We supply pneumatic units to machine builders, who fit them into lifting stations and clamps. Several now ask for a compact guided air cylinder with a built-in lock, so that raised work stays up when the air fails.

1. Stroke 150 mm. Theoretical push 982 N at 0.5 MPa. Supply 0.2 to 1.0 MPa, proof 1.5 MPa.
2. At 0.5 MPa, lift 50 kg straight up at up to 400 mm/s, and stop it at both ends without outside buffers.
3. At full stroke, carry 195 N sideways or 8 N m of twist on the tool face. The side load may move that face by 0.4 mm at most.
4. Without release air, hold 982 N against retraction anywhere in the stroke, sinking 1 mm at most. The lock must be free at 0.2 MPa and set at 0.05 MPa. A fitter must be able to free it without air, and keep it free during installation.
5. Retracted, at most 340 mm long, 165 wide and 80 thick over everything except fittings. At most 8 kg.
6. Existing frames fix these: on the broad back, four screws on 124 x 66 mm (M8 through or M10 from behind) and M8 T-slots 92 mm apart; on the tool face and rear, four M10 on 130 x 40 mm; on all three, 5 mm dowels 66 mm apart.
7. Quarter-inch drive ports and an eighth-inch release port on the broad front, with spare drive ports on a narrow side. Customers add valves and magnetic switches; switch slots are 6.2 mm wide, 5.4 at the mouth.
8. Clean dry air, -10 to 60 °C, workshop dust.
9. 1,200 a year, at a works cost of no more than €260.
10. The maker is a general pneumatics shop with machining, grinding, sheet metal and assembly. Its regular suppliers cover castings, forgings, sintered parts, extrusions, plastics, rubber, heat treatment, plating and standard hardware.

## Design

**1. Thrust and stopping energy**

A push of 982 N at 0.5 MPa needs 982 / 0.5 = 1,964 mm², which is a 50 mm bore. The load and the slide together weigh about 530 N, so nearly half the thrust is left for friction and acceleration. A 40 mm bore gives 628 N and leaves little. With a 20 mm piston rod the pull is 1,649 mm² x 0.5 = 825 N.

About 54 kg moves, so each stop takes 54 x 0.4² / 2 = 4.3 J, plus the work of the drive and the weight while the bumper gives: at the rear up to (825 + 530) x 0.0025 = 3.4 J.

**2. Three rods abreast in 80 mm**

The guides can lie beside the cylinder or behind it. Behind it, a 50 mm bore and a 30 mm bush already fill the 80 mm limit without any wall. I put one guide rod on each side, 110 mm apart, in a body 64 thick, 148 wide and 194 long. A steel plate, 146 x 60 x 16 mm, ties the three rods together.

**3. Guides that stay straight at full stroke**

The tool face then stands 222 mm ahead of the front bushes' mouths. With two 25 mm rods:

- Flex is 97.5 x 222³ / (3 x 206,000 x 18,900) = 0.09 mm, plus about 0.02 mm from bending between the bushes.
- The 0.04 mm bush play, over a spread of 80 mm, adds about 0.13 mm to either side of centre.
- The total is about 0.25 mm. Rods of 20 mm flex 2.4 times as much and use up the whole 0.4 mm.

Bush centres are 52.5 mm apart. The front pair carries 195 x (236.5 + 52.5) / 52.5 = 1,070 N, or 0.77 MPa on each 25 x 28 mm bush. Twist alone puts 8 / 0.11 = 73 N on each rod's end, less than the side load's 97.5 N.

Ball bushes would run with less friction, but they need hardened shafts and cost more. The cost aim decides for phosphor bronze bushes on chromed C45 rods.

Each rod must still fill its rear bush at full stroke, so it is 290 mm long and stands 45 mm out of the rear when retracted. A wider bush spread would lengthen the rods and the whole unit by as much.

**4. A lock that the load tightens**

- *Trapped air* behind a check valve is springy and leaks down.
- *A plain spring clamp* on a greased rod, at a friction of 0.08, needs 982 / (2 x 0.08) = 6.1 kN of squeeze between two jaws. Direct release at 0.2 MPa would take 31,000 mm² of piston.
- *A tilting ring* uses the load itself. I choose this.

The ring surrounds the piston rod and pivots on a ball 29 mm from the rod axis. That is about as far out as a housing flush with the body allows. Two springs tilt it until two rounded crowns touch the rod, and retraction then drags it tighter.

With 0.04 mm of play and an estimated 0.07 mm of stretch, the contacts lie 3.3 mm apart along the rod. The ring locks itself if friction exceeds 3.3 / (2 x 29) = 0.057. The load alone presses each crown with 982 x 29 / 3.3 = 8.6 kN. Two crowns at 0.08 then grip with 1,380 N.

This needs a short land, 1.5 mm, and a bore ground to 20 H6. A longer land or looser bore spreads the contacts and raises the friction needed. The rod and the ring's grip are hardened, because the contact spots are small.

**5. Opening the lock at 0.2 MPa**

Release air acts on a seal between 24 and 50 mm, which is 1,511 mm².

- Opening: two springs at an estimated 73 N, 44 mm from the pivot, resist with 6.4 N m. Air at 0.2 MPa gives 1,511 x 0.2 x 0.029 = 8.8 N m.
- Setting: at 0.05 MPa air gives 2.2 N m, against 5.5 N m from the springs at 62 N.
- By hand: a screwdriver prises an M4 lever in the ring, about 58 mm from the pivot, with 6.4 / 0.058 = 110 N. It reaches through an opening under a screwed strip. An M4 hole beside the lever takes a loose M4 x 25 bolt in a sleeve 20 mm long and 6.6 mm across (neither drawn here). They keep the ring open for installation and come out for use. The sleeve bears on the opening's wall, and the bolt's head stands 9.5 mm proud of the housing, so the strip can't close over it. An M4 x 16 bolt would end about level with the housing, and one forgotten under the strip would let the load fall.

**6. Hard stops in little length**

Air cushions need spears, needle valves and length. I use two urethane rings that stand 2.5 mm proud. I estimate the blow at 7.5 kN, still to be tested. At the rear it passes through a cover flange 4.5 mm thick into a retaining ring with 4.5 mm of body behind it. Whether flange and groove last under repeated blows has still to be worked out. In front, the collar's flange is trapped under the lock housing, whose four M6 screws share the blow.

**7. Air ways**

The drive ports feed the bore through slanting 4 mm drillings. At 400 mm/s the flow in them is 1,963 x 0.4 / 12.6 = 62 m/s. The rear drilling leans 3.5° forward, to open ahead of the cover. The spare rear port would meet a rear M10 hole if it lay level with its twin. It therefore sits 24 mm further forward and is joined by a lengthwise drilling, closed with a pressed ball. No hose or cable moves with the slide.

**8. Making 1,200 a year**

- Body: 233 m of 6063-T6 hollow extrusion a year. The die forms the switch slots and T-slots, which would be milled one by one in a casting or solid bar. The bore is honed and hard anodised.
- Lock housing: 36 mm slices of 6061-T6 extrusion.
- Plate: S235 flat bar, with all three rod seats cut in one set-up. The seats are wider than the rods, so each rod finds its own line.
- Collar, covers and piston: turned 6061-T6. Bushes: turned bronze.
- Lock ring, pivot pin and pivot seat: turned 42CrMo4, hardened and ground.
- Rods: turned, ground and hard chromed. Brake springs: coiled. Dust strip: 304, laser cut, marked and bent.
- Seals: moulded NBR. Bumpers: moulded TPU. Felt holders: moulded acetal. Felts: die cut.
- Bought: screws, O-rings, retaining rings, plugs, ball, magnet, lever and spring pin.
- Loose parts: the holding bolt's sleeve, turned steel; rear spacers, sawn and drilled from 6061-T6 bar, with bought pins.

**9. Order of assembly**

1. Press the ball and guide bushes into the body; fit plugs, felts and their rings.
2. Fit the rear O-ring, the cover with its bumper, and the retaining ring.
3. Fit seal, magnet and O-ring to the piston, bolt it to the rod, and push them in from the front.
4. Slide the fitted collar over the rod, with a sleeve over the spanner flats.
5. Press the pivot seat into the lock housing. Insert ring and seal, then screw in pivot and lever from outside.
6. Bolt the lock to the body without springs. Add springs, front cover, retaining ring and key pin.
7. Insert the guide rods and fit the plate. With the lock open and the slide home, tighten the guide rods' bolts and then the middle one.
8. Test, fit the dust strip, and pack the holding bolt, its sleeve and the circuit diagram, with rear spacers where ordered.

For service, the plate comes off first. The front retaining ring then frees the scraper and springs.

**10. Check against the brief**

| Target | Verdict |
|---|---|
| Stroke, push | Met: 150 mm, 982 N |
| 1.5 MPa proof | Met by calculation for the walls: the cylinder's thinnest, 1.8 mm outside the rear O-ring's groove, sees 1.5 x 54.2 / 3.6 = 23 MPa, and the lock housing's 4.5 mm tube 1.5 x 50 / 9 = 8 MPa, where 6063-T6 yields at about 170 MPa and 6061-T6 at 240; ports and seals to be tested |
| 50 kg at 400 mm/s, end stops | Thrust met; speed and bumpers to be tested, the rear cover's flange and its ring's groove to be calculated |
| 195 N, 0.4 mm | To be tested: about 0.25 mm from centre, but 0.38 if the load also takes the play from one side to the other, which leaves almost nothing for tolerance and wear: 0.01 mm more play adds 0.065 mm. Before release the bushes must be finished to a closer play or set further apart |
| 8 N m twist | Met by calculation: 73 N a rod, below the side load |
| Hold 982 N | Grip met by calculation: 1,380 N at a friction of 0.08; the pressure under the crowns at 8.6 kN each is still to be calculated, and the hold to be tested |
| Sink 1 mm | To be tested; estimate 0.7 mm |
| Free at 0.2, set at 0.05 MPa | Met by calculation on a greased rod, once the drive air has taken the load; the seal's friction, which the sums leave out, and a dry rod are to be tested |
| Release without air, held free | Provided, with the load propped first; hand force to be tested |
| Size | Met: 304 x 148 x 71.5 mm, or 309 mm long with rear spacers |
| 8 kg | Met by estimate: about 7.3 kg, or 7.8 kg with rear spacers |
| Frame and port interfaces | Hole patterns, ports and switch slots (6.2 mm wide, 5.4 at the mouth) met, but a frame at the rear without clearance for the guide rods needs the two spacers and longer screws; the ports have parallel threads, which take taper fittings |
| Temperature, dust | To be tested |
| €260 | Not costed, which must be done before release; served by extrusion, plain bushes, soft guide rods and a lock with small springs |

Weak spots I accept, save where a remedy or a test is named:

- The lock holds retraction only.
- A load of 982 N keeps the ring shut with 982 x 0.029 = 28 N m, against the 8.8 N m that release air gives at 0.2 MPa. Drive air or a prop must take the load before the lock is opened. At 0.5 MPa release air gives 21.9 N m and leaves (28.5 + 5.5 - 21.9) / 0.0033 = 3.7 kN on each crown, which at a friction of 0.08 grips with only 590 N, so the load drops. If the supply fades, the lock also stays open down to 6.4 / (1,511 x 0.029) = 0.15 MPa, while 50 kg and the slide need 530 / 1,964 = 0.27 MPa to stay up. Each unit therefore comes with a circuit diagram for the customer's valves. Release air passes a sequence valve that the pressure at the rear port opens, and that vents the lock otherwise. For 50 kg it opens at 0.35 MPa, a push of 687 N, and closes by 0.30 MPa, or 589 N, which still carries the 530 N; the diagram gives the settings for other loads. A throttle on the rear port's exhaust keeps that pressure up while the load comes down. The front port gets air only while the release port has it, because 825 N of pull on top of 530 N would put 1,355 N on a set lock. The circuit has to be tried with 50 kg raised, both with the air cut and with it fading. The strip over the lever is laser marked PROP LOAD FIRST.
- A dry rod can wedge the ring, and may need the full 0.2 MPa or a short outward push first. If the test shows that it needs the push, the release seal's area must grow.
- Wear uses up the ring's spare swing, and then the load slips. With the strip off, the gap behind the lever shows how much is left; a life test has to set the limit for replacement.
- A frame bolted to the rear needs two clearance holes for the guide rods, which stand out 45 mm, and up to 47.5 mm when the bumper gives. Existing frames may lack them; for those I supply two aluminium spacers, 60 x 46 mm and 50 mm thick, one round each guide rod. They are held by the frame's own screws, so they aren't drawn on the unit. Each has a 28 mm hole for the rod, two 11 mm holes for the M10 screws, which must be 50 mm longer, a 5 mm pin toward the body and a dowel hole toward the frame. An 8 mm vent runs from the spacer's outer edge into the rod's hole. Without it, a closed frame would trap the air there, the rods would squeeze it to a sixth, and it would push back with about 490 N. The pair weighs 2 x (60 x 46 - 806) x 50 x 0.0027 = 528 g, which brings the unit to 7.8 kg.

**11. The lock can still drop its load**

A worn ring can slip, and the circuit that guards against failing air is still untried. Nor is the lock shown to catch a load on its way down: at 400 mm/s, 4.3 J within 1 mm is 4.3 kN on average, and the weight adds 0.5 kN, against the 982 N it is meant to hold. Ring, pivot and rod must be calculated for that, or the throttle set for a slower descent. This catch, the ring's life test and the circuit's trial therefore hold up the sale.

design.py (build123d, millimetres) builds the pieces and their assembly, and ends with product, the parts list, where each made piece names the folder of its shop programs. Its other words: bodies: what moves as one, the first standing still; joins: how the copies of a body hold; joints: a tree, each at 0 in the pose drawn; after: joints that move first; holds_by: the pair that keeps a setting, or hand, or load; flexible: thin and springy; stops: copies that meet at the end of a range; springs: their two ends; order: each copy with the way it comes from, and how far; show: about six seconds of the product at work; stands: false if it is held, hung or bolted down; mounted: what a wall, door or bench holds; carries: the load of its use; yearly: how many are made in a year; spec: the ratings, loads, sizes and flows of such a product; drives: what moves each axis; tools: tool points with their payload. Part 1 of 2:

FILE: design.py
"""Compact guide cylinder with lock: bore 50, stroke 150, plain bearings, locks against retraction."""

import math

from build123d import *


# Pieces on the rod axes are built along x, which points to the rear. Turned outlines are lists of (x, diameter).

# ---- Main sizes
BORE, STROKE = 50, 150
EXTENDED = 44
BODY_L, BODY_T, BODY_H = STROKE + 44, 64, 148
FACE, AXIS_Z = BODY_T / 2, BODY_H / 2
ROD, GUIDE, GUIDE_Z = 20, 25, 55
ROD_PLAY = 0.08  # off each rod; the chrome takes half of it back
SLIP, PRESS = 0.1, 0.05  # off a spigot, and on a bush
CLOSE_IN = 0.03  # a bush's bore is cut this much wider, and closes to size when it is pressed in
END_PLAY = 0.2  # of a piece between a shoulder and a retaining ring
LEAD, BREAK = 0.5, 0.3  # lead-in chamfer, broken edge
SEAL_LEAD = (0.4, 0.7)  # 30 degree lead-in for seals: across, along
POINT = 140  # drill point
KEY_PLAY, CHIP_ROOM = 0.05, 1  # of a broached hexagon socket, and under it

# ---- Threads: major diameter, pitch, tap drill
M3, M4, M5, M6 = (3, 0.5, 2.5), (4, 0.7, 3.3), (5, 0.8, 4.2), (6, 1, 5)
M6_FINE, M10, M12 = (6, 0.5, 5.5), (10, 1.5, 8.6), (12, 1.75, 10.2)
PIPE_4 = (13.157, 1.337, 11.5)
PIPE_8 = (9.728, 0.907, 8.6)

# ---- Body section
BODY_CHAMFER, DIE_R = 1, 0.4
RELIEF = [(-FACE, 60), (-22, 55), (-22, 47), (-19.5, 44.5), (-19.5, 41), (-FACE, 41)]  # channel beside the upper guide
BAND_W, BAND_DEPTH = 50, 0.5
CHANNEL_W, CHANNEL_DEPTH = 16.4, 3
SWITCH_Z, SWITCH_MOUTH, SWITCH_W, SWITCH_LIP, SWITCH_DEPTH = 12.8, 5.4, 6.2, 2, 5
TEE_Z, TEE_NECK, TEE_LIP, TEE_W, TEE_FLOOR, TEE_DEPTH = 46, 8.5, 4.5, 13.5, 12, 13.5  # T-slots for M8 bolts
GUIDE_VOID = 26.4  # as extruded

# ---- Body: mounting faces
MOUNT_X, MOUNT_Z, MOUNT_SINK, MOUNT_SINK_DEPTH = (24, 148), 33, 14, 9
MOUNT_THREAD, REAR_THREAD = 20, 22  # M10 in the far face and the rear
TOOLING = (40, 130)  # M10 pattern on the plate and the rear
DOWEL, DOWEL_DEPTH, DOWEL_SLOT, DOWEL_SLOT_DEPTH = 5, 8, 6, 4  # for ISO 2338 pins of 5
DOWEL_X = sum(MOUNT_X) / 2

# ---- Body: air ways
PORT_X, PORT_Z = (14, BODY_L - 11), -47
PORT_THREAD, PORT_DEPTH = 13.7, 15.8  # the 11 of full thread that ISO 7-1 asks, and the tap's lead
SIDE_PORT_X, SIDE_PORT_Y, PLUG_L, PLUG_KEY = (12, STROKE + 9), -22.5, 7.5, 6
WAY, WAY_Y = 4, -19  # from each side port
FEED_Z, FEED_ANGLE, FEED_L = -50.2, 37, 48  # slanting from each face port's mouth into the bore
FEED_SKEW = (0, -3.5)  # the rear one leans forward, and opens ahead of the cover
PLUG_SEAT, PLUG_SEAT_DEPTH, BORE_LEAD = 51.5, 16.5, (0.6, 1)  # wider than the piston seal, which passes the front feed untouched
LINK, BALL, BALL_SEAT, BALL_SEAT_DEPTH, BALL_SUNK = 4.8, 5, 4.95, 4, 2.7  # joins the two rear ports

# ---- Guides
GUIDE_L = 290
GUIDE_KEY, GUIDE_KEY_DEPTH = 10, 8  # a socket in the free end holds the rod while its bolt is tightened
MOUTH, MOUTH_DEPTH = 34, 7.5
FRONT_BUSH, REAR_BUSH, BUSH_SEAT_DEPTH, BUSH_L = 30, 28, 88, 28  # each is pressed against a shoulder of its own
SMALL_CLIP, SMALL_CLIP_T, SMALL_CLIP_W, SMALL_CLIP_X = 35.7, 1.5, 3.6, 1.5  # groove as DIN 472 size 34
HOLDER_X = SMALL_CLIP_X + SMALL_CLIP_T
HOLDER_L, HOLDER_D, HOLDER_WALL, HOLDER_BORE = MOUTH_DEPTH - HOLDER_X - 0.3, MOUTH - 0.2, 1.2, GUIDE + 0.6
HOLDER_POCKET = HOLDER_D - 2 * HOLDER_WALL
FELT_T, FELT_D, FELT_BORE = 3, HOLDER_POCKET + 0.4, GUIDE - 0.4  # squeezed by its holder and on the rod

# ---- Covers, their seats and O-rings
COVER_SEAT, CLIP, CLIP_T, CLIP_W, CLIP_LUG, CLIP_GROOVE_W = 52, 55, 2, 4.7, 6.7, 2.15  # ring and groove as DIN 472 size 52
REAR_LIP, FRONT_LIP = 4.5, 2  # beyond the groove: as DIN 472 where the piston strikes, as JIS B 2804 in the lock
CORD, CORD_GROOVE_W, CORD_GROOVE_DEPTH = 1.5, 2, 1.15
COLLAR_RING, PLUG_RING, REAR_RING, PISTON_RING = 47.5, 49, 51.5, 11  # O-ring bores
REAR_GASKET_X = BODY_L - 8.9
BUMPER_HUB, BUMPER_D, BUMPER_T, BUMPER_PROUD = 28, 42, 5, 2.5  # urethane of 90 Shore A, with room round it to bulge
BUMPER_NOTCH, BUMPER_NOTCH_DEPTH = 2.5, 1
BUMPER_ROOT, BUMPER_LIP, BUMPER_GROOVE_W = 26.8, 1, 1.2  # its lip snaps into a groove at the foot of the hub
SEAL_GROOVE, SEAL_GROOVE_W, SEAL_W, SEAL_BITE = 26, 4.5, 4, 0.3  # rod seal
ROD_HOLE, HUB = ROD + 0.5, 32
REAR_HUB_R = 4.5  # blends the rear cover's hub into the flange that the piston strikes, and ends inside the retaining ring's eyes

# ---- Collar, from the body's front face
FLANGE, FLANGE_T, SPIGOT_L, COLLAR_PLUG_L = 54, 4, 4, 9
FLANGE_SEAT_DEPTH = FLANGE_T + 0.1  # so that the lock seats on the body
COLLAR_L = COLLAR_PLUG_L + BUMPER_T - BUMPER_PROUD
SLEEVE, SLEEVE_X, SLEEVE_TIP, SLEEVE_TAPER = 24, -15.2, 21.8, 1.6  # the tip passes the release seal's lip, and ends in the lock ring's mouth
COLLAR_RING_X, PLUG_RING_X, COLLAR_SEAL_X = -2, 6.4, -2
ROD_BUSH_SEAT, ROD_BUSH_L = 23, 8

# ---- Piston and rod
PISTON_D, PISTON_L, PISTON_ROOT = BORE - 0.4, 14, 42
PISTON_SEAL_X, PISTON_GROOVE_W, PISTON_SEAL_W, PISTON_SEAL_R, PISTON_SEAL_WAIST = 10, 4, 3, 1, 2.2
MAGNET_X, MAGNET_W, MAGNET_D = 4, 4, 49
ROD_RECESS, PISTON_HOLE, PISTON_SINK, PISTON_SINK_DEPTH, PISTON_BOLT_L = 2, 11, 17.5, 6, 25
ROD_THREAD, ROD_END, ROD_LEAD = 22, 1.5, (0.8, 1.4)
PISTON_HOME = COLLAR_L + BUMPER_PROUD + STROKE
REAR_COVER_X = PISTON_HOME + PISTON_L + BUMPER_PROUD
HEAD_ROOM, HEAD_ROOM_DEPTH = 18, 4.5

# ---- Plate
PLATE_T, PLATE_W, PLATE_H, PLATE_CHAMFER = 16, 60, 146, 1
PLATE_GAP = 13  # to the lock when retracted; the rod's flats stay clear of the scraper when the bumper gives
PLATE_HOLE, PLATE_SINK, PLATE_SINK_DEPTH = 13, 20, 7.5
GUIDE_SEAT = GUIDE + 0.3  # wide, so that each guide rod takes its line from its bushes
LOW_HEAD, LOW_HEAD_H, LOW_HEAD_KEY, PLATE_BOLT_L = 18, 7, 8, 25  # DIN 7984 M12
FLATS, FLATS_L, FLATS_R, FLATS_TURN = 17, 10.5, 1, -45

# ---- Lock housing
LOCK_L, LOCK_W, LOCK_CHAMFER = 36, 64, 3.5
BOSS_W, BOSS_H, BOSS_R = 19, 7, 0.8
RIB_W, LAND_Y, TUBE, FLUTE_R = 7, 18, 59, 1
ROUND_GROOVE, ROUND_GROOVE_Z, ROUND_GROOVE_SUNK, ROUND_GROOVE_MOUTH = 4, 12.7, 2.4, 2.8
TIE_PITCH, TIE_HOLE, TIE_SINK, TIE_SINK_DEPTH, TIE_L, TIE_THREAD = 50, 6.6, 11, 8, 40, 14  # four ISO 4762 M6
RELEASE_X, RELEASE_WAY, RELEASE_WAY_X = -7.3, 2, -4.7
RELEASE_THREAD, RELEASE_DEPTH = 9.3, 10.7  # the 7.4 of full thread that ISO 7-1 asks, and the tap's lead
MANUAL_X, MANUAL_W, MANUAL_L, MANUAL_R = -18.5, 8.6, 15, 3.5  # the opening under the dust cover
FRONT_SEAT_DEPTH = 8.5
STRIP_T, STRIP_W, STRIP_L, STRIP_R, STRIP_PLAY, STRIP_SCREW_Z, STRIP_HOLE, STRIP_THREAD = 0.5, 9.5, 41, 0.5, 0.3, 17, 3.6, 5.5

# ---- Lock ring, from the middle of its gripping land
RING_X, RING_D, RING_FRONT, RING_REAR = -22, 49, -4, 8  # its rear face backs the release seal to within 0.5 of the bore
RING_BORE, RING_LAND = ROD, 1.5  # ground to H6; the close bore and the short land make it lock itself on a greased rod
CROWN_R, CROWN_L = 10, 2.5  # a crown runs out of each end of the land, so no edge touches the rod
RING_MOUTH, RING_MOUTH_R = SLEEVE + 1.2, 0.5  # swings over the collar's sleeve, and backs the seal's inner heel
RING_RECESS, RING_RECESS_DEPTH = (28, 35), 1.5
SCALLOP, SCALLOP_Z = 6, 7.8

# ---- Pivot: a greased ball in a hardened seat, on a shank that is let into the ring
PIVOT_X, PIVOT_Y, PIVOT_HOLE, PIVOT_PLAY, PIVOT_END = 2, 29, 10, 0.04, 2.5
SHANK, SHANK_PLAY, SHANK_DEPTH, SHANK_R = 8, 0.02, 4, 1.5
PIVOT_THREAD_L, PIVOT_RELIEF, PIVOT_RELIEF_W, PIVOT_FLOOR, PIVOT_LEAD = 5.2, 5.3, 1.2, 6.8, 0.1
PIVOT_KEY, PIVOT_KEY_DEPTH = 4, 3
SEAT_D, SEAT_L, SEAT_PRESS, SEAT_OPENING = 13, 6, 0.02, 10.5  # the housing's anodising doubles the press

# ---- Manual release
LEVER_X, LEVER_Z, LEVER_L, LEVER_THREAD_L, LEVER_SLOT = 1.8, 3.5, 12, 5.6, (0.6, 1.4)  # ISO 2342 M4; a screwdriver behind it prises the ring open
HOLD_HEAD, HOLD_THREAD, HOLD_FLOOR = 7, 5.2, 6.3  # for the loose holding bolt, ISO 4762 M4 x 25, whose 6.6 sleeve rests on the opening's rear wall; both are taken out for use

# ---- Springs, seals and front cover of the lock
SPRING_R, SPRING_ANGLE, POCKET, POCKET_R, RING_POCKET_DEPTH, COVER_POCKET_DEPTH = 18.5, 35, 8.6, 0.5, 9, 3.5
SPRING_D, SPRING_WIRE, SPRING_COILS, SPRING_FREE = 8, 1.2, 5.5, 18.5
RELEASE_BASE, RELEASE_L, RELEASE_BITE, RELEASE_LIP, RELEASE_RIB_FIT = 2, 4, 0.7, 1.1, 0.4
PAD_Y, PAD_H = -20.5, 0.5  # the cover stops the ring only here, across the rod from the pivot
SCRAPER_L, SCRAPER_BODY, SCRAPER_LIP, SCRAPER_TIP, SCRAPER_BORE, SCRAPER_FIT = 5.6, 2.8, 1.7, 0.4, 21.4, 0.2
NOSE_HOLE, NOSE_FLARE = 23.5, 1.2  # the scraper's lip stands free in it
KEY_PIN, KEY_PIN_L, KEY_PIN_WALL, KEY_PIN_X, KEY_SLOT, KEY_SLOT_DEPTH = 2, 10, 0.4, -29.2, 2.5, 4.5  # ISO 8752; keeps the cover's pad and pockets in place

# ---- Worked out
ROD_D, GUIDE_D = ROD - ROD_PLAY, GUIDE - ROD_PLAY
PLATE_HOME = -LOCK_L - PLATE_GAP
ROD_L = PISTON_HOME - PLATE_HOME + 2 * ROD_RECESS
RING_T = RING_REAR - RING_FRONT
STOP_X = RING_X + RING_FRONT  # the front cover's pad, which squares the ring
CROWN_SPAN = RING_BORE + 2 * CROWN_R  # across the centres of the crowns
TILT = round(math.degrees(math.acos((ROD_D + 2 * CROWN_R) / math.hypot(CROWN_SPAN, RING_LAND)) - math.atan(RING_LAND / CROWN_SPAN)), 2)
SPRING_Y, SPRING_Z = -SPRING_R * math.cos(math.radians(SPRING_ANGLE)), SPRING_R * math.sin(math.radians(SPRING_ANGLE))
SPRING_X = STOP_X - COVER_POCKET_DEPTH
SPRING_L = round(COVER_POCKET_DEPTH + RING_POCKET_DEPTH + (PIVOT_Y - SPRING_Y - SPRING_D / 2) * math.sin(math.radians(TILT)), 2)
PIVOT_D, SHANK_D, SHANK_FLOOR_Y = PIVOT_HOLE - PIVOT_PLAY, SHANK - SHANK_PLAY, RING_D / 2 - SHANK_DEPTH
PIVOT_SHOULDER_X = SHANK_FLOOR_Y - PIVOT_Y
PIVOT_TIP_X = PIVOT_SHOULDER_X - PIVOT_THREAD_L
PIVOT_THREAD = PIVOT_THREAD_L + 1.5 * M6_FINE[1]
LEVER_TIP_Y = LEVER_THREAD_L - math.sqrt(RING_D**2 / 4 - LEVER_Z**2)
LEVER_THREAD = round(RING_D / 2 + LEVER_TIP_Y + 1.5 * M4[1], 1)
HOLD_X = MANUAL_X + (MANUAL_W - HOLD_HEAD) / 2 - RING_X
FEED_WAYS = [Vector(math.tan(math.radians(skew)), math.cos(math.radians(FEED_ANGLE)), math.sin(math.radians(FEED_ANGLE))).normalized() for skew in FEED_SKEW]
LINK_L = BODY_L - SIDE_PORT_X[1] + WAY
FLATS_END = ROD_RECESS + FLATS_L
FRONT_BUSH_DEPTH = MOUTH_DEPTH + BUSH_L
KEY_SLOT_Y = LOCK_W / 2 - KEY_PIN_L - 0.2
SIDES = (-1, 1)
GUIDES = [(0, side * GUIDE_Z) for side in SIDES]
TIES = [(a * TIE_PITCH / 2, b * TIE_PITCH / 2) for a in SIDES for b in SIDES]
TOOLING_HOLES = [(a * TOOLING[0] / 2, b * TOOLING[1] / 2) for a in SIDES for b in SIDES]
MOUNTS = [(x, side * MOUNT_Z) for x in MOUNT_X for side in SIDES]
SPRINGS = [(SPRING_Y, side * SPRING_Z) for side in SIDES]


# ---- Turned outlines
def land(x0, x1, d, front=0.0, rear=0.0):
    """A diameter from x0 to x1 with a 45 degree chamfer at either end; negative chamfers open a bore."""
    start = [(x0, d - 2 * front), (x0 + abs(front), d)] if front else [(x0, d)]
    return start + ([(x1 - abs(rear), d), (x1, d - 2 * rear)] if rear else [(x1, d)])


def groove(middle, width, d):
    return middle - width / 2, middle + width / 2, d


def crown(x):
    """The lock ring's bore, x from the middle of its land."""
    return x, CROWN_SPAN - 2 * math.sqrt(CROWN_R**2 - max(abs(x) - RING_LAND / 2, 0) ** 2)


def ball(x):
    """The pivot's head, x from its centre."""
    return x, 2 * math.sqrt(PIVOT_D**2 / 4 - x * x)


COLLAR_OUT = [
    (SLEEVE_X, SLEEVE_TIP), *land(SLEEVE_X + SLEEVE_TAPER, -SPIGOT_L, SLEEVE),
    *land(-SPIGOT_L, 0, BORE - SLIP, BREAK), *land(0, FLANGE_T, FLANGE - SLIP, BREAK, BREAK),
    *land(FLANGE_T, COLLAR_PLUG_L, PLUG_SEAT - SLIP, 0, LEAD), *land(COLLAR_PLUG_L, COLLAR_L, BUMPER_HUB, 0, LEAD),
]
COLLAR_IN = land(SLEEVE_X, COLLAR_L - ROD_BUSH_L, ROD_HOLE, -BREAK) + land(COLLAR_L - ROD_BUSH_L, COLLAR_L, ROD_BUSH_SEAT, 0, -LEAD)
COLLAR_GROOVES = [groove(x, CORD_GROOVE_W, seat - 2 * CORD_GROOVE_DEPTH) for x, seat in ((COLLAR_RING_X, BORE), (PLUG_RING_X, PLUG_SEAT))]
COLLAR_BUMPER_GROOVE = (COLLAR_PLUG_L, COLLAR_PLUG_L + BUMPER_GROOVE_W, BUMPER_ROOT)
COLLAR_SEAL_GROOVE = (COLLAR_SEAL_X, COLLAR_SEAL_X + SEAL_GROOVE_W, SEAL_GROOVE)

REAR_CLIP_X = BODY_L - REAR_LIP - CLIP_T
REAR_GASKET_GROOVE = groove(REAR_GASKET_X, CORD_GROOVE_W, COVER_SEAT - SLIP + 2 * CORD_GROOVE_DEPTH)
REAR_FLANGE_X = REAR_COVER_X - BUMPER_PROUD + BUMPER_T
REAR_SEAT_DEPTH = BODY_L - REAR_FLANGE_X + END_PLAY
REAR_COVER_OUT = [(x - REAR_COVER_X, d) for x, d in (
    *land(REAR_COVER_X, REAR_FLANGE_X, BUMPER_HUB, LEAD),
    (REAR_FLANGE_X, COVER_SEAT - SLIP - 2 * SEAL_LEAD[0]), *land(REAR_FLANGE_X + SEAL_LEAD[1], REAR_CLIP_X, COVER_SEAT - SLIP, 0, BREAK),
    *land(REAR_CLIP_X, BODY_L - LEAD, HUB, 0, LEAD),
)]
REAR_BUMPER_GROOVE = (REAR_FLANGE_X - REAR_COVER_X - BUMPER_GROOVE_W, REAR_FLANGE_X - REAR_COVER_X, BUMPER_ROOT)

FRONT_CLIP_X, FRONT_FLANGE_X = -LOCK_L + FRONT_LIP, -LOCK_L + FRONT_SEAT_DEPTH - END_PLAY
FRONT_COVER_OUT = [
    *land(-LOCK_L + LEAD, FRONT_CLIP_X + CLIP_T, HUB, LEAD), *land(FRONT_CLIP_X + CLIP_T, FRONT_FLANGE_X, COVER_SEAT - SLIP, BREAK, BREAK),
    *land(FRONT_FLANGE_X, STOP_X, BORE - 2 * SLIP, 0, LEAD),
]
SCRAPER_GROOVE = groove(-LOCK_L + SCRAPER_L - SCRAPER_BODY / 2, SCRAPER_BODY + END_PLAY, SEAL_GROOVE)
FRONT_COVER_IN = land(-LOCK_L + LEAD, SCRAPER_GROOVE[1], NOSE_HOLE, -NOSE_FLARE) + land(SCRAPER_GROOVE[1], STOP_X, ROD_HOLE, 0, -PAD_H - BREAK)

GASKET_FLOOR, PISTON_WEB_X = ROD_RECESS + CORD_GROOVE_DEPTH, PISTON_L - PISTON_SINK_DEPTH
PISTON_OUT = land(0, PISTON_L, PISTON_D, LEAD, LEAD)
PISTON_IN = [
    *land(0, ROD_RECESS, ROD, -BREAK), *land(ROD_RECESS, GASKET_FLOOR, PISTON_RING + 2 * CORD),
    *land(GASKET_FLOOR, PISTON_WEB_X, PISTON_HOLE), *land(PISTON_WEB_X, PISTON_L, PISTON_SINK, 0, -LEAD),
]
PISTON_GROOVES = [groove(PISTON_SEAL_X, PISTON_GROOVE_W, PISTON_ROOT), groove(MAGNET_X, MAGNET_W + 0.2, PISTON_ROOT)]

PISTON_ROD_OUT = [(0, ROD_D - 2 * ROD_LEAD[0]), *land(ROD_LEAD[1], ROD_L, ROD_D, 0, LEAD)]
GUIDE_ROD_OUT = land(0, GUIDE_L, GUIDE_D, LEAD, ROD_END)
FRONT_BUSH_OUT, REAR_BUSH_OUT = (land(0, BUSH_L, seat + PRESS, BREAK, BREAK) for seat in (FRONT_BUSH, REAR_BUSH))
GUIDE_BUSH_IN = land(0, BUSH_L, GUIDE + CLOSE_IN, -LEAD, -LEAD)
ROD_BUSH_OUT, ROD_BUSH_IN = land(0, ROD_BUSH_L, ROD_BUSH_SEAT + PRESS, BREAK, BREAK), land(0, ROD_BUSH_L, ROD + CLOSE_IN, -BREAK, -BREAK)
SEAT_OUT, SEAT_IN = land(0, SEAT_L, SEAT_D + SEAT_PRESS, BREAK, LEAD), land(0, SEAT_L, PIVOT_HOLE + CLOSE_IN, -LEAD, -BREAK)

CROWN_X = RING_LAND / 2 + CROWN_L
CROWN_D, RING_FLOOR_X = crown(CROWN_X)[1], CROWN_X + BREAK
RING_OUT = land(RING_FRONT, RING_REAR, RING_D, LEAD)
RING_FRONT_IN = [(RING_FRONT, CROWN_D - 2 * (RING_FRONT + CROWN_X)), crown(-CROWN_X)]
RING_REAR_IN = [crown(CROWN_X), (RING_FLOOR_X, CROWN_D + 2 * BREAK), *land(RING_FLOOR_X, RING_REAR, RING_MOUTH)]

PIVOT_STEM = land(PIVOT_TIP_X, PIVOT_SHOULDER_X, M6_FINE[0], 0.4) + land(PIVOT_SHOULDER_X, 0, SHANK_D, 0.2)


# ---- Sketches and cutters
def half_section(outside, inside=None):
    """What is revolved about x: between the outside and the inside, or the axis."""
    inside = inside or [(outside[0][0], 0), (outside[-1][0], 0)]
    with BuildSketch() as sketch:
        Polygon(*[(x, d / 2) for x, d in inside + outside[::-1]], align=None)
    return sketch.sketch


def outer_groove(x0, x1, d):
    return half_section(land(x0, x1, 2 * d), land(x0, x1, d))


def inner_groove(x0, x1, d):
    return half_section(land(x0, x1, d))


def drill_depth(thread, depth):
    """Full diameter under a thread of that depth."""
    return math.ceil(2 * (depth + 1.5 * thread[1] + 0.1)) / 2


def point_length(d):
    return d / 2 / math.tan(math.radians(POINT / 2))


def hole(*outline):
    """A cutter that goes down along -z through the (depth, diameter) given."""
    with BuildPart() as cutter:
        with BuildSketch(Plane.XZ):
            Polygon((0, -outline[-1][0]), *[(d / 2, -depth) for depth, d in outline[::-1] if d], (0, -outline[0][0]), align=None)
        revolve(axis=Axis.Z)
    return cutter.part


def drilled(d, depth):
    return hole((0, d), (depth, d), (depth + point_length(d), 0))


def tapped(thread, depth, flat_floor=None, lead=BREAK):
    major, _, core = thread
    floor = flat_floor or drill_depth(thread, depth)
    tip = [] if flat_floor else [(floor + point_length(core), 0)]
    return hole(*land(0, depth, major, -lead), *land(depth, floor, core), *tip)


def sunk(d, depth, lead=LEAD):
    return hole(*land(0, depth, d, -lead))


def seal_bore(d, start, depth, lead=SEAL_LEAD):
    """A bore whose mouth, at the depth start, lets a seal in."""
    return hole((start, d + 2 * lead[0]), (start + lead[1], d), (depth, d))


def socket(key, depth):
    """A broached hexagon over its pilot hole."""
    with BuildPart() as cutter:
        add(drilled(key, depth + CHIP_ROOM))
        with BuildSketch():
            RegularPolygon((key + KEY_PLAY) / 2, 6, major_radius=False)
        extrude(amount=-depth)
    return cutter.part


def facing(normal, points):
    """Places on a face with that outward normal."""
    return Locations(*[Plane(point, z_dir=normal).location for point in points])


def radii(outline):
    return [(x, d / 2) for x, d in outline]


def dowel_slot(at, normal):
    with BuildSketch(Plane(at, x_dir=(0, 0, 1), z_dir=normal)) as sketch:
        SlotOverall(DOWEL_SLOT, DOWEL)
    return sketch.sketch


def dowel_hole():
    return hole(*land(0, DOWEL_DEPTH, DOWEL, -BREAK), *land(DOWEL_DEPTH, DOWEL_DEPTH + 1, DOWEL - 0.2), (DOWEL_DEPTH + 1 + point_length(DOWEL - 0.2), 0))


FRONT, REAR, NEAR, FAR, UNDER = (-1, 0, 0), (1, 0, 0), (0, -1, 0), (0, 1, 0), (0, 0, -1)


def body_section():
    """The body's extrusion in (y, z), without its three bores."""
    with BuildSketch() as sketch:
        Rectangle(BODY_T, BODY_H)
        chamfer(sketch.vertices(), BODY_CHAMFER)
        Polygon(*RELIEF, align=None, mode=Mode.SUBTRACT)
        with PolarLocations(FACE, 2):
            with Locations((-BAND_DEPTH / 2, 0)):
                Trapezoid(BAND_W + 2 * BAND_DEPTH, BAND_DEPTH, math.degrees(math.atan(0.5)), rotation=90, mode=Mode.SUBTRACT)
            Rectangle(2 * CHANNEL_DEPTH, CHANNEL_W, mode=Mode.SUBTRACT)
            with Locations((0, -SWITCH_Z), (0, SWITCH_Z)):
                Rectangle(2 * SWITCH_LIP + 1, SWITCH_MOUTH, mode=Mode.SUBTRACT)
                with Locations((-(SWITCH_DEPTH + SWITCH_LIP) / 2, 0)):
                    RectangleRounded(SWITCH_DEPTH - SWITCH_LIP, SWITCH_W, 2 * DIE_R, mode=Mode.SUBTRACT)
        with Locations((FACE, -TEE_Z), (FACE, TEE_Z)):
            RectangleRounded(2 * TEE_DEPTH, TEE_NECK, DIE_R, mode=Mode.SUBTRACT)
            with Locations((-(TEE_FLOOR + TEE_LIP) / 2, 0)):
                RectangleRounded(TEE_FLOOR - TEE_LIP, TEE_W, 2 * DIE_R, mode=Mode.SUBTRACT)
        fillet([v for v in sketch.vertices() if (round(v.X, 1), round(v.Y, 1)) in RELIEF[1:5]], FLUTE_R)
    return sketch.sketch


def housing_section():
    """The lock housing's extrusion in (y, z), without its bore."""
    with BuildSketch() as flutes:
        with GridLocations(LAND_Y + RIB_W / 2, 0, 2, 1):
            Rectangle(LAND_Y - RIB_W / 2, LOCK_W + 10)
        Circle(TUBE / 2, mode=Mode.SUBTRACT)
        fillet([v for v in flutes.vertices() if abs(v.Y) < LOCK_W / 2], FLUTE_R)
    with BuildSketch() as sketch:
        Rectangle(LOCK_W, LOCK_W)
        chamfer(sketch.vertices(), LOCK_CHAMFER)
        with Locations((-LOCK_W / 2, 0)):
            RectangleRounded(2 * BOSS_H, BOSS_W, BOSS_R)
        add(flutes.sketch, mode=Mode.SUBTRACT)
        with GridLocations(LOCK_W - 2 * ROUND_GROOVE_SUNK, 2 * ROUND_GROOVE_Z, 2, 2):
            Circle(ROUND_GROOVE / 2, mode=Mode.SUBTRACT)
        with GridLocations(LOCK_W, 2 * ROUND_GROOVE_Z, 2, 2):
            Rectangle(2 * ROUND_GROOVE_SUNK, ROUND_GROOVE_MOUTH, mode=Mode.SUBTRACT)
    return sketch.sketch


# ---- Fixed pieces
def make_body():
    with BuildPart() as body:
        extrude(Plane.YZ * body_section(), BODY_L, dir=REAR)
        # Cylinder bore, with the collar's seat in front and the cover's seat behind
        with facing(FRONT, [(0, 0, 0)]):
            add([sunk(FLANGE, FLANGE_SEAT_DEPTH, BREAK), seal_bore(PLUG_SEAT, FLANGE_SEAT_DEPTH, PLUG_SEAT_DEPTH)], mode=Mode.SUBTRACT)
            add(seal_bore(BORE, PLUG_SEAT_DEPTH, BODY_L, BORE_LEAD), mode=Mode.SUBTRACT)
        with facing(REAR, [(BODY_L, 0, 0)]):
            add(sunk(COVER_SEAT, REAR_SEAT_DEPTH, BREAK), mode=Mode.SUBTRACT)
        revolve(inner_groove(BODY_L - REAR_LIP - CLIP_GROOVE_W, BODY_L - REAR_LIP, CLIP), Axis.X, mode=Mode.SUBTRACT)
        revolve(inner_groove(*REAR_GASKET_GROOVE), Axis.X, mode=Mode.SUBTRACT)
        # Guide bores
        with facing(FRONT, [(0, y, z) for y, z in GUIDES]):
            add(sunk(MOUTH, MOUTH_DEPTH, BREAK), mode=Mode.SUBTRACT)
            add(hole(*land(SMALL_CLIP_X, HOLDER_X + 0.1, SMALL_CLIP)), mode=Mode.SUBTRACT)
            seats = land(MOUTH_DEPTH, FRONT_BUSH_DEPTH, FRONT_BUSH, -LEAD) + land(FRONT_BUSH_DEPTH, BUSH_SEAT_DEPTH, REAR_BUSH, -BREAK)
            add(hole(*seats, *land(BUSH_SEAT_DEPTH, BODY_L, GUIDE_VOID)), mode=Mode.SUBTRACT)
        with facing(FRONT, [(0, y, z) for y, z in TIES]):
            add(tapped(M6, TIE_THREAD), mode=Mode.SUBTRACT)
        # Mounting and dowel holes
        with facing(NEAR, [(x, -FACE, z) for x, z in MOUNTS]):
            add([sunk(MOUNT_SINK, MOUNT_SINK_DEPTH, BREAK), hole(*land(0, BODY_T, M10[2]))], mode=Mode.SUBTRACT)
        with facing(FAR, [(x, FACE, z) for x, z in MOUNTS]):
            add(sunk(M10[0], MOUNT_THREAD, BREAK), mode=Mode.SUBTRACT)
        with facing(REAR, [(BODY_L, y, z) for y, z in TOOLING_HOLES]):
            add(tapped(M10, REAR_THREAD), mode=Mode.SUBTRACT)
        for normal, x, y in ((FAR, DOWEL_X, FACE), (REAR, BODY_L, 0)):
            with facing(normal, [(x, y, -MOUNT_Z)]):
                add(dowel_hole(), mode=Mode.SUBTRACT)
            extrude(dowel_slot((x, y, MOUNT_Z), normal), -DOWEL_SLOT_DEPTH, mode=Mode.SUBTRACT)
        # Ports and air ways
        with facing(NEAR, [(x, -FACE, PORT_Z) for x in PORT_X]):
            add(tapped(PIPE_4, PORT_THREAD, PORT_DEPTH), mode=Mode.SUBTRACT)
        with facing(UNDER, [(x, SIDE_PORT_Y, -AXIS_Z) for x in SIDE_PORT_X]):
            add(tapped(PIPE_4, PORT_THREAD, PORT_DEPTH), mode=Mode.SUBTRACT)
        with facing(UNDER, [(x, WAY_Y, -AXIS_Z) for x in SIDE_PORT_X]):
            add(drilled(WAY, AXIS_Z + PORT_Z), mode=Mode.SUBTRACT)
        with facing(REAR, [(BODY_L, WAY_Y, PORT_Z)]):
            add([drilled(LINK, LINK_L), sunk(BALL_SEAT, BALL_SEAT_DEPTH, BREAK)], mode=Mode.SUBTRACT)
        for x, way in zip(PORT_X, FEED_WAYS):
            with facing(-way, [(x, -FACE, FEED_Z)]):
                add(hole(*land(WAY, FEED_L, WAY)), mode=Mode.SUBTRACT)
    return body.part


def make_lock_housing():
    """Its origin is the middle of the face that lies on the body."""
    boss = -LOCK_W / 2 - BOSS_H
    with BuildPart() as housing:
        extrude(Plane.YZ * housing_section(), LOCK_L, dir=FRONT)
        with facing(REAR, [(0, 0, 0)]):
            add(seal_bore(BORE, 0, LOCK_L), mode=Mode.SUBTRACT)
        with facing(FRONT, [(-LOCK_L, 0, 0)]):
            add([sunk(COVER_SEAT, FRONT_SEAT_DEPTH, BREAK), seal_bore(BORE, FRONT_SEAT_DEPTH, LOCK_L / 2)], mode=Mode.SUBTRACT)
        revolve(inner_groove(FRONT_CLIP_X, FRONT_CLIP_X + CLIP_GROOVE_W, CLIP), Axis.X, mode=Mode.SUBTRACT)
        with facing(FRONT, [(-LOCK_L, y, z) for y, z in TIES]):
            add([sunk(TIE_SINK, TIE_SINK_DEPTH, BREAK), hole(*land(0, LOCK_L, TIE_HOLE))], mode=Mode.SUBTRACT)
        with facing(NEAR, [(RELEASE_X, boss, 0)]):
            add(tapped(PIPE_8, RELEASE_THREAD, RELEASE_DEPTH), mode=Mode.SUBTRACT)
        with facing(NEAR, [(RELEASE_WAY_X, boss, 0)]):
            add(hole(*land(0, -boss, RELEASE_WAY)), mode=Mode.SUBTRACT)
        with BuildSketch(Plane.XZ):
            with Locations((MANUAL_X, 0)):
                RectangleRounded(MANUAL_W, MANUAL_L, MANUAL_R)
        extrude(amount=-boss, mode=Mode.SUBTRACT)
        with facing(NEAR, [(MANUAL_X, -LOCK_W / 2, side * STRIP_SCREW_Z) for side in SIDES]):
            add(tapped(M3, STRIP_THREAD), mode=Mode.SUBTRACT)
        with facing(FAR, [(RING_X + PIVOT_X, LOCK_W / 2, 0)]):
            add([sunk(SEAT_D, SEAT_L, BREAK), hole(*land(0, LOCK_W / 2, SEAT_OPENING))], mode=Mode.SUBTRACT)
        with facing(FAR, [(KEY_PIN_X, LOCK_W / 2, 0)]):
            add(sunk(KEY_PIN, LOCK_W / 2, BREAK), mode=Mode.SUBTRACT)
    return housing.part


def make_collar():
    with BuildPart() as collar:
        revolve(half_section(COLLAR_OUT, COLLAR_IN), Axis.X)
        for sizes in (*COLLAR_GROOVES, COLLAR_BUMPER_GROOVE):
            revolve(outer_groove(*sizes), Axis.X, mode=Mode.SUBTRACT)
        revolve(inner_groove(*COLLAR_SEAL_GROOVE), Axis.X, mode=Mode.SUBTRACT)
    return collar.part


def make_rear_cover():
    with BuildPart() as cover:
        with BuildSketch() as section:
            add(half_section(REAR_COVER_OUT))
            fillet(section.vertices().sort_by_distance((REAR_CLIP_X - REAR_COVER_X, HUB / 2))[0], REAR_HUB_R)
        revolve(axis=Axis.X)
        revolve(outer_groove(*REAR_BUMPER_GROOVE), Axis.X, mode=Mode.SUBTRACT)
        with facing(FRONT, [(0, 0, 0)]):
            add(hole(*land(0, HEAD_ROOM_DEPTH, HEAD_ROOM)), mode=Mode.SUBTRACT)
    return cover.part


def make_front_cover():
    with BuildPart() as cover:
        revolve(half_section(FRONT_COVER_OUT, FRONT_COVER_IN), Axis.X)
        revolve(inner_groove(*SCRAPER_GROOVE), Axis.X, mode=Mode.SUBTRACT)
        with BuildSketch(Plane.YZ.offset(STOP_X)):
            with Locations((PAD_Y, 0)):
                Rectangle(BORE, BORE, align=(Align.MIN, Align.CENTER))
        extrude(amount=-PAD_H, mode=Mode.SUBTRACT)
        with facing(REAR, [(STOP_X - PAD_H, y, z) for y, z in SPRINGS]):
            add(sunk(POCKET, COVER_POCKET_DEPTH - PAD_H, BREAK), mode=Mode.SUBTRACT)
        with BuildSketch(Plane.YZ.offset(STOP_X)):
            SlotCenterPoint((BORE / 2, 0), (KEY_SLOT_Y, 0), KEY_SLOT)
        extrude(amount=-KEY_SLOT_DEPTH, mode=Mode.SUBTRACT)
    return cover.part


def make_front_guide_bush():
    with BuildPart() as bush:
        revolve(half_section(FRONT_BUSH_OUT, GUIDE_BUSH_IN), Axis.X)
    return bush.part


def make_rear_guide_bush():
    with BuildPart() as bush:
        revolve(half_section(REAR_BUSH_OUT, GUIDE_BUSH_IN), Axis.X)
    return bush.part


def make_rod_bush():
    with BuildPart() as bush:
        revolve(half_section(ROD_BUSH_OUT, ROD_BUSH_IN), Axis.X)
    return bush.part


def make_felt_holder():
    with BuildPart() as holder:
        revolve(half_section(land(0, HOLDER_L, HOLDER_D, BREAK), land(0, HOLDER_WALL, HOLDER_BORE) + land(HOLDER_WALL, HOLDER_L, HOLDER_POCKET)), Axis.X)
    return holder.part


def make_felt():
    with BuildPart() as felt:
        with BuildSketch(Plane.YZ):
            Circle(FELT_D / 2)
            Circle(FELT_BORE / 2, mode=Mode.SUBTRACT)
        extrude(amount=FELT_T)
    return felt.part


def make_dust_cover():
    """A hat of strip along x that stands on z = 0; its top is laser marked PROP LOAD FIRST, which isn't drawn."""
    inner = BOSS_W / 2 + STRIP_PLAY
    outer, top = inner + STRIP_T, BOSS_H + STRIP_T
    half = [(inner, BOSS_H), (inner, 0), (STRIP_L / 2, 0), (STRIP_L / 2, STRIP_T), (outer, STRIP_T), (outer, top)]
    with BuildPart() as cover:
        with BuildSketch(Plane.XZ) as hat:
            Polygon(*half, *[(-x, z) for x, z in half[::-1]], align=None)
            for corners, radius in (((half[0], half[4]), STRIP_R), ((half[1], half[5]), STRIP_R + STRIP_T)):
                fillet([v for v in hat.vertices() if any(math.dist((abs(v.X), v.Y), c) < 0.01 for c in corners)], radius)
        extrude(amount=STRIP_W / 2, both=True)
        fillet(cover.edges().filter_by(Axis.Z).filter_by(lambda e: abs(e.center().X) > STRIP_SCREW_Z), STRIP_R)
        with GridLocations(2 * STRIP_SCREW_Z, 0, 2, 1):
            Hole(STRIP_HOLE / 2)
    return cover.part


# ---- Slide
def make_plate():
    """Its origin is the middle of the face toward the body."""
    with BuildPart() as plate:
        with BuildSketch(Plane.YZ) as outline:
            Rectangle(PLATE_W, PLATE_H)
            chamfer(outline.vertices(), PLATE_CHAMFER)
        extrude(amount=-PLATE_T)
        chamfer(plate.edges().filter_by(Plane.YZ), BREAK)
        with facing(FRONT, [(-PLATE_T, y, z) for y, z in [*GUIDES, (0, 0)]]):
            add([sunk(PLATE_SINK, PLATE_SINK_DEPTH, BREAK), hole(*land(0, PLATE_T, PLATE_HOLE))], mode=Mode.SUBTRACT)
        with facing(REAR, [(0, y, z) for y, z in GUIDES]):
            add(sunk(GUIDE_SEAT, ROD_RECESS, BREAK), mode=Mode.SUBTRACT)
        with facing(REAR, [(0, 0, 0)]):
            add(sunk(ROD_HOLE, ROD_RECESS, BREAK), mode=Mode.SUBTRACT)  # wide, so that the piston rod finds its own line
        with facing(FRONT, [(-PLATE_T, y, z) for y, z in TOOLING_HOLES]):
            add(hole(*land(0, PLATE_T, M10[0], -BREAK, -BREAK)), mode=Mode.SUBTRACT)
        with facing(FRONT, [(-PLATE_T, 0, -MOUNT_Z)]):
            add(dowel_hole(), mode=Mode.SUBTRACT)
        extrude(dowel_slot((-PLATE_T, 0, MOUNT_Z), FRONT), -DOWEL_SLOT_DEPTH, mode=Mode.SUBTRACT)
    return plate.part


def make_guide_rod():
    with BuildPart() as rod:
        revolve(half_section(GUIDE_ROD_OUT), Axis.X)
        with facing(FRONT, [(0, 0, 0)]):
            add(tapped(M12, ROD_THREAD), mode=Mode.SUBTRACT)
        with Locations(Plane.YZ.offset(GUIDE_L).location):
            add(socket(GUIDE_KEY, GUIDE_KEY_DEPTH), mode=Mode.SUBTRACT)
    return rod.part


def make_piston_rod():
    with BuildPart() as rod:
        revolve(half_section(PISTON_ROD_OUT), Axis.X)
        with facing(FRONT, [(0, 0, 0)]):
            add(tapped(M12, ROD_THREAD), mode=Mode.SUBTRACT)
        with facing(REAR, [(ROD_L, 0, 0)]):
            add(tapped(M10, ROD_THREAD), mode=Mode.SUBTRACT)
        with BuildSketch():  # spanner flats; a fitting sleeve covers them while the seals are slid over
            with GridLocations(0, FLATS + ROD / 2, 1, 2):
                RectangleRounded(2 * FLATS_END, ROD / 2, FLATS_R)
        extrude(amount=ROD / 2, both=True, mode=Mode.SUBTRACT)
    return rod.part


def make_piston():
    with BuildPart() as piston:
        revolve(half_section(PISTON_OUT, PISTON_IN), Axis.X)
        for sizes in PISTON_GROOVES:
            revolve(outer_groove(*sizes), Axis.X, mode=Mode.SUBTRACT)
    return piston.part


# ---- Lock
def make_lock_ring():
    """Its origin is the middle of the gripping land."""
    front, rear = (radii([crown(side * (RING_LAND / 2 + share * CROWN_L)) for share in (0, 0.5, 1)]) for side in SIDES)
    with BuildPart() as ring:
        with BuildSketch() as section:
            with BuildLine():
                Polyline(*radii(RING_REAR_IN + RING_OUT[::-1] + RING_FRONT_IN))
                ThreePointArc(*front)
                Line(front[0], rear[0])
                ThreePointArc(*rear)
            make_face()
            fillet(section.vertices().sort_by_distance((RING_FLOOR_X, RING_MOUTH / 2))[0], RING_MOUTH_R)
        revolve(axis=Axis.X)
        recess = (RING_REAR - RING_RECESS_DEPTH, RING_REAR)
        revolve(half_section(land(*recess, RING_RECESS[1]), land(*recess, RING_RECESS[0])), Axis.X, mode=Mode.SUBTRACT)
        with facing(FRONT, [(RING_FRONT, y, z) for y, z in SPRINGS]):
            add(sunk(POCKET, RING_POCKET_DEPTH, BREAK), mode=Mode.SUBTRACT)
        floors = ring.faces().filter_by(Plane.YZ).filter_by(lambda f: abs(f.center().X - RING_FRONT - RING_POCKET_DEPTH) < 0.01)
        fillet(floors.edges(), POCKET_R)
        with facing(FRONT, [(RING_FRONT, 0, side * SCALLOP_Z) for side in SIDES]):  # so the bore grips on the pivot's and the springs' sides only
            add(hole(*land(0, RING_T, SCALLOP)), mode=Mode.SUBTRACT)
        with facing(FAR, [(PIVOT_X, RING_D / 2, 0)]):
            add(sunk(SHANK, SHANK_DEPTH), mode=Mode.SUBTRACT)
        with facing(FAR, [(PIVOT_X, SHANK_FLOOR_Y, 0)]):
            add(tapped(M6_FINE, PIVOT_THREAD, PIVOT_FLOOR, PIVOT_LEAD), mode=Mode.SUBTRACT)
        with facing(NEAR, [(LEVER_X, -RING_D / 2, LEVER_Z)]):
            add(tapped(M4, LEVER_THREAD), mode=Mode.SUBTRACT)
        with facing(NEAR, [(HOLD_X, -RING_D / 2, -LEVER_Z)]):
            add(tapped(M4, HOLD_THREAD, HOLD_FLOOR), mode=Mode.SUBTRACT)
    return ring.part


def make_pivot_pin():
    """Its origin is the centre of the ball."""
    neck = (-math.sqrt(PIVOT_D**2 - SHANK_D**2) / 2, SHANK_D / 2)
    widest, end = radii([ball(0), ball(PIVOT_END)])
    with BuildPart() as pin:
        with BuildSketch() as section:
            with BuildLine():
                Polyline(end, (PIVOT_END, 0), (PIVOT_TIP_X, 0), *radii(PIVOT_STEM[:-1]), neck)
                ThreePointArc(neck, widest, end)
            make_face()
            fillet(section.vertices().sort_by_distance(neck)[0], SHANK_R)
            with Locations((PIVOT_SHOULDER_X - PIVOT_RELIEF_W / 2, PIVOT_RELIEF / 2 + PIVOT_RELIEF_W)):  # a thread relief with a round root
                SlotOverall(2 * PIVOT_RELIEF_W, PIVOT_RELIEF_W, rotation=90, mode=Mode.SUBTRACT)
        revolve(axis=Axis.X)
        with Locations(Plane.YZ.offset(PIVOT_END).location):
            add(socket(PIVOT_KEY, PIVOT_KEY_DEPTH), mode=Mode.SUBTRACT)
    return pin.part


def make_pivot_seat():
    with BuildPart() as seat:
        revolve(half_section(SEAT_OUT, SEAT_IN), Axis.X)
    return seat.part


def make_brake_spring():
    with BuildPart() as spring:
        with BuildSketch():
            Circle(SPRING_D / 2)
            Circle(SPRING_D / 2 - SPRING_WIRE, mode=Mode.SUBTRACT)
        extrude(amount=SPRING_L)
    return spring.part


# ---- Seals and bumpers, drawn as moulded
def lipped(bore, outside, heel, base, length, bite, lip):
    """Half section of a U-seal between two diameters, from its heel at x = 0 to its lips."""
    inner = [(0, bore + 2 * heel), (base, bore + 2 * heel), (length - BREAK, bore - 2 * bite), (length, bore - 2 * bite)]
    outer = [(0, outside - 2 * heel), (base, outside - 2 * heel), (length - BREAK, outside + 2 * bite), (length, outside + 2 * bite)]
    root = 2 * min(heel + lip, (outside - bore) / 4 - BREAK)
    hollow = [(length, bore + 2 * (lip - bite)), (base, bore + root), (base, outside - root), (length, outside - 2 * (lip - bite))]
    return half_section(outer, inner + hollow)


def make_rod_seal():
    with BuildPart() as seal:
        revolve(lipped(ROD_D, SEAL_GROOVE, 0.1, SEAL_W / 2, SEAL_W, SEAL_BITE, 0.9), Axis.X)
    return seal.part


def make_rod_scraper():
    """Its origin is the tip of its lip, which points out of the lock."""
    tip, neck, body = ROD_D - 2 * SEAL_BITE, NOSE_HOLE - SCRAPER_FIT, SCRAPER_L - SCRAPER_BODY
    outside = [(0, tip + 2 * SCRAPER_TIP), *land(SCRAPER_LIP, body, neck), *land(body, SCRAPER_L, SEAL_GROOVE + SCRAPER_FIT, 0, BREAK)]
    with BuildPart() as scraper:
        revolve(half_section(outside, land(0, BREAK, tip) + land(body, SCRAPER_L, SCRAPER_BORE)), Axis.X)
    return scraper.part


def make_release_seal():
    """Its origin lies on the lock ring's rear face; the rib is a little wider than the ring's recess."""
    with BuildPart() as seal:
        revolve(lipped(SLEEVE, BORE, 0.6, RELEASE_BASE, RELEASE_L, RELEASE_BITE, RELEASE_LIP), Axis.X)
        rib = (-RING_RECESS_DEPTH + 0.1, 0)
        revolve(half_section(land(*rib, RING_RECESS[1] + RELEASE_RIB_FIT, BREAK), land(*rib, RING_RECESS[0] - RELEASE_RIB_FIT, -BREAK)), Axis.X)
    return seal.part


def make_piston_seal():
    middle, hollow = (PISTON_ROOT + BORE) / 4, PISTON_SEAL_WAIST / 2 + PISTON_SEAL_R
    with BuildPart() as seal:
        with BuildSketch():
            with Locations((0, middle)):
                RectangleRounded(PISTON_SEAL_W, (BORE - PISTON_ROOT) / 2 + 2 * SEAL_BITE, PISTON_SEAL_R)
            with Locations((-hollow, middle), (hollow, middle)):  # the waist makes it supple
                Circle(PISTON_SEAL_R, mode=Mode.SUBTRACT)
        revolve(axis=Axis.X)
    return seal.part


def make_bumper():
    """Its back lies on x = 0; the notches let air in when the piston rests on it."""
    with BuildPart() as bumper:
        inside = land(0, BUMPER_LIP, BUMPER_ROOT, -BREAK) + land(BUMPER_LIP, BUMPER_T, BUMPER_HUB + SLIP)
        revolve(half_section(land(0, BUMPER_T, BUMPER_D, 0, BREAK), inside), Axis.X)
        with BuildSketch(Plane.YZ.offset(BUMPER_T)):
            Rectangle(BUMPER_D + 2, BUMPER_NOTCH)
            Rectangle(BUMPER_NOTCH, BUMPER_D + 2)
        extrude(amount=-BUMPER_NOTCH_DEPTH, mode=Mode.SUBTRACT)
    return bumper.part


# ---- Bought parts
def cap_screw(thread, length, head, high, key):
    with BuildPart() as screw:
        add(hole(*land(-high, 0, head, high / 10), *land(0, length, thread[0], 0, min(0.6, thread[1] * 0.7))))
        with BuildSketch(Plane.XY.offset(high)):
            RegularPolygon(key / 2, 6, major_radius=False)
        extrude(amount=-0.55 * high, mode=Mode.SUBTRACT)
    return screw.part


def make_housing_bolt():
    return cap_screw(M6, TIE_L, 10, 6, 5)


def make_piston_bolt():
    return cap_screw(M10, PISTON_BOLT_L, 16, 10, 8)


def make_plate_bolt():
    return cap_screw(M12, PLATE_BOLT_L, LOW_HEAD, LOW_HEAD_H, LOW_HEAD_KEY)


def make_cover_screw():
    return cap_screw(M3, 5, 5.5, 3, 2.5)

def make_port_plug():
    with BuildPart() as plug:
        add(hole(*land(0, PLUG_L, PIPE_4[0], BREAK, 2 * BREAK)))
        with BuildSketch():
            RegularPolygon(PLUG_KEY / 2, 6, major_radius=False)
        extrude(amount=-4, mode=Mode.SUBTRACT)
    return plug.part


def make_release_lever():
    """It stands on its threaded tip, at z = 0."""
    with BuildPart() as lever:
        add(hole(*land(-LEVER_L, 0, M4[0], BREAK, LEAD)))
        with BuildSketch(Plane.XY.offset(LEVER_L)):
            Rectangle(2 * M4[0], LEVER_SLOT[0])
        extrude(amount=-LEVER_SLOT[1], mode=Mode.SUBTRACT)
    return lever.part


def make_key_pin():
    """As fitted; free, it is 0.3 thicker."""
    with BuildPart() as pin:
        add(hole(*land(-KEY_PIN_L, 0, KEY_PIN, 0.2, 0.2)))
        with BuildSketch():
            Circle(KEY_PIN / 2 - KEY_PIN_WALL)
            Rectangle(KEY_PIN, 0.1, align=(Align.MIN, Align.CENTER))
        extrude(amount=KEY_PIN_L, mode=Mode.SUBTRACT)
    return pin.part


def make_ball():
    with BuildPart() as ball:
        Sphere(BALL / 2)
    return ball.part


def o_ring(bore):
    with BuildPart() as ring:
        Torus((bore + CORD) / 2, CORD / 2)
    return ring.part


def retaining_ring(d, thick, wide, lug):
    """As fitted in a groove of diameter d: widest at its back, with two eyes beside the gap."""
    with BuildPart() as ring:
        with BuildSketch(Plane.YZ):
            Circle(d / 2)
            with Locations((wide / 4, 0)):
                Circle(d / 2 - 0.75 * wide, mode=Mode.SUBTRACT)
            with PolarLocations(d / 2 - lug / 2 - 0.05, 2, -15, 60):
                Circle(lug / 2)
                Circle(lug / 5, mode=Mode.SUBTRACT)
            Polygon((0, 0), (d, -d * math.tan(math.radians(11))), (d, d * math.tan(math.radians(11))), align=None, mode=Mode.SUBTRACT)
        extrude(amount=thick)
    return ring.part


def make_magnet():
    with BuildPart() as magnet:
        with BuildSketch(Plane.YZ):
            Circle(MAGNET_D / 2)
            Circle(PISTON_ROOT / 2, mode=Mode.SUBTRACT)
            with Locations((0, MAGNET_D / 2)):
                Rectangle(1, MAGNET_D / 2, mode=Mode.SUBTRACT)
        extrude(amount=MAGNET_W / 2, both=True)
    return magnet.part


# ---- Places
PLATE_X, PISTON_X = PLATE_HOME - EXTENDED, PISTON_HOME - EXTENDED
PIVOT = (RING_X, PIVOT_Y, AXIS_Z)  # the ball slides along its seat, so the ring turns level with it and in line with the land
TILTED = Location(PIVOT, (0, 0, TILT)) * Pos(0, -PIVOT_Y, 0)  # the lock ring, as the springs hold it on the rod


def on_axis(x, y=0, z=0, turn=(0, 0, 0)):
    return Location((x, y, AXIS_Z + z), turn)


TO_FRONT, TO_REAR, TO_NEAR, TO_FLOOR, ABOUT = (0, -90, 0), (0, 90, 0), (90, 0, 0), (180, 0, 0), (0, 0, 180)

if __name__ == "__main__":
    front_bush, rear_bush = make_front_guide_bush(), make_rear_guide_bush()
    felt, felt_holder, guide_rod = make_felt(), make_felt_holder(), make_guide_rod()
    bumper, spring, plug = make_bumper(), make_brake_spring(), make_port_plug()
    housing_bolt, plate_bolt, cover_screw = make_housing_bolt(), make_plate_bolt(), make_cover_screw()
    cover_clip = retaining_ring(CLIP, CLIP_T, CLIP_W, CLIP_LUG)
    guide_clip = retaining_ring(SMALL_CLIP, SMALL_CLIP_T, SMALL_CLIP_W, SMALL_CLIP_W + 0.6)
    assembly = Compound(children=[
        on_axis(0) * make_body(),  # Body-1
        *[on_axis(BUSH_SEAT_DEPTH - BUSH_L, y, z) * rear_bush for y, z in GUIDES],  # Rear guide bush
        *[on_axis(MOUTH_DEPTH, y, z) * front_bush for y, z in GUIDES],  # Front guide bush
        *[on_axis(HOLDER_X + HOLDER_WALL, y, z) * felt for y, z in GUIDES],  # Felt
        *[on_axis(HOLDER_X, y, z) * felt_holder for y, z in GUIDES],  # Felt holder
        *[on_axis(SMALL_CLIP_X, y, z) * guide_clip for y, z in GUIDES],  # Guide retaining ring
        *[on_axis(x, SIDE_PORT_Y, -AXIS_Z, TO_FLOOR) * plug for x in SIDE_PORT_X],  # Port plug
        on_axis(BODY_L - BALL_SUNK, WAY_Y, PORT_Z) * make_ball(),  # Sealing ball-1
        on_axis(REAR_COVER_X) * make_rear_cover(),  # Rear cover-1
        on_axis(REAR_GASKET_X, turn=TO_REAR) * o_ring(REAR_RING),  # Rear gasket-1
        on_axis(REAR_CLIP_X) * cover_clip,  # Cover retaining ring-1
        on_axis(REAR_FLANGE_X, turn=ABOUT) * bumper,  # Bumper-1
        on_axis(0) * make_collar(),  # Collar-1
        on_axis(COLLAR_PLUG_L) * bumper,  # Bumper-2
        on_axis(COLLAR_L - ROD_BUSH_L) * make_rod_bush(),  # Rod bush-1
        on_axis(COLLAR_SEAL_X) * make_rod_seal(),  # Rod seal-1
        on_axis(COLLAR_RING_X, turn=TO_REAR) * o_ring(COLLAR_RING),  # Collar gasket-1
        on_axis(PLUG_RING_X, turn=TO_REAR) * o_ring(PLUG_RING),  # Plug gasket-1
        on_axis(0) * make_lock_housing(),  # Lock housing-1
        *[on_axis(TIE_SINK_DEPTH - LOCK_L, y, z, TO_FRONT) * housing_bolt for y, z in TIES],  # Housing bolt
        on_axis(RING_X + PIVOT_X, LOCK_W / 2, 0, (0, 0, -90)) * make_pivot_seat(),  # Pivot seat-1
        TILTED * make_lock_ring(),  # Lock ring-1
        TILTED * Pos(RING_REAR, 0, 0) * make_release_seal(),  # Release seal-1
        TILTED * Location((PIVOT_X, PIVOT_Y, 0), (0, 0, 90)) * make_pivot_pin(),  # Pivot pin-1
        TILTED * Location((LEVER_X, LEVER_TIP_Y, LEVER_Z), TO_NEAR) * make_release_lever(),  # Release lever-1
        *[on_axis(SPRING_X, y, z, TO_REAR) * spring for y, z in SPRINGS],  # Brake spring
        on_axis(0) * make_front_cover(),  # Front cover-1
        on_axis(KEY_PIN_X, LOCK_W / 2, 0, TO_NEAR) * make_key_pin(),  # Key pin-1
        on_axis(-LOCK_L) * make_rod_scraper(),  # Rod scraper-1
        on_axis(FRONT_CLIP_X) * cover_clip,  # Cover retaining ring-2
        on_axis(MANUAL_X, -LOCK_W / 2, 0, (90, 0, 90)) * make_dust_cover(),  # Dust cover-1
        *[on_axis(MANUAL_X, -LOCK_W / 2 - STRIP_T, side * STRIP_SCREW_Z, TO_NEAR) * cover_screw for side in SIDES],  # Cover screw
        on_axis(PLATE_X) * make_plate(),  # Plate-1
        *[on_axis(PLATE_X - ROD_RECESS, y, z) * guide_rod for y, z in GUIDES],  # Guide rod
        on_axis(PLATE_X - ROD_RECESS, turn=(FLATS_TURN, 0, 0)) * make_piston_rod(),  # Piston rod-1
        *[on_axis(PLATE_X - PLATE_T + PLATE_SINK_DEPTH, y, z, TO_FRONT) * plate_bolt for y, z in [*GUIDES, (0, 0)]],  # Plate bolt
        on_axis(PISTON_X) * make_piston(),  # Piston-1
        on_axis(PISTON_X + GASKET_FLOOR - CORD_GROOVE_DEPTH / 2, turn=TO_REAR) * o_ring(PISTON_RING),  # Piston gasket-1
        on_axis(PISTON_X + PISTON_SEAL_X) * make_piston_seal(),  # Piston seal-1
        on_axis(PISTON_X + MAGNET_X) * make_magnet(),  # Magnet-1
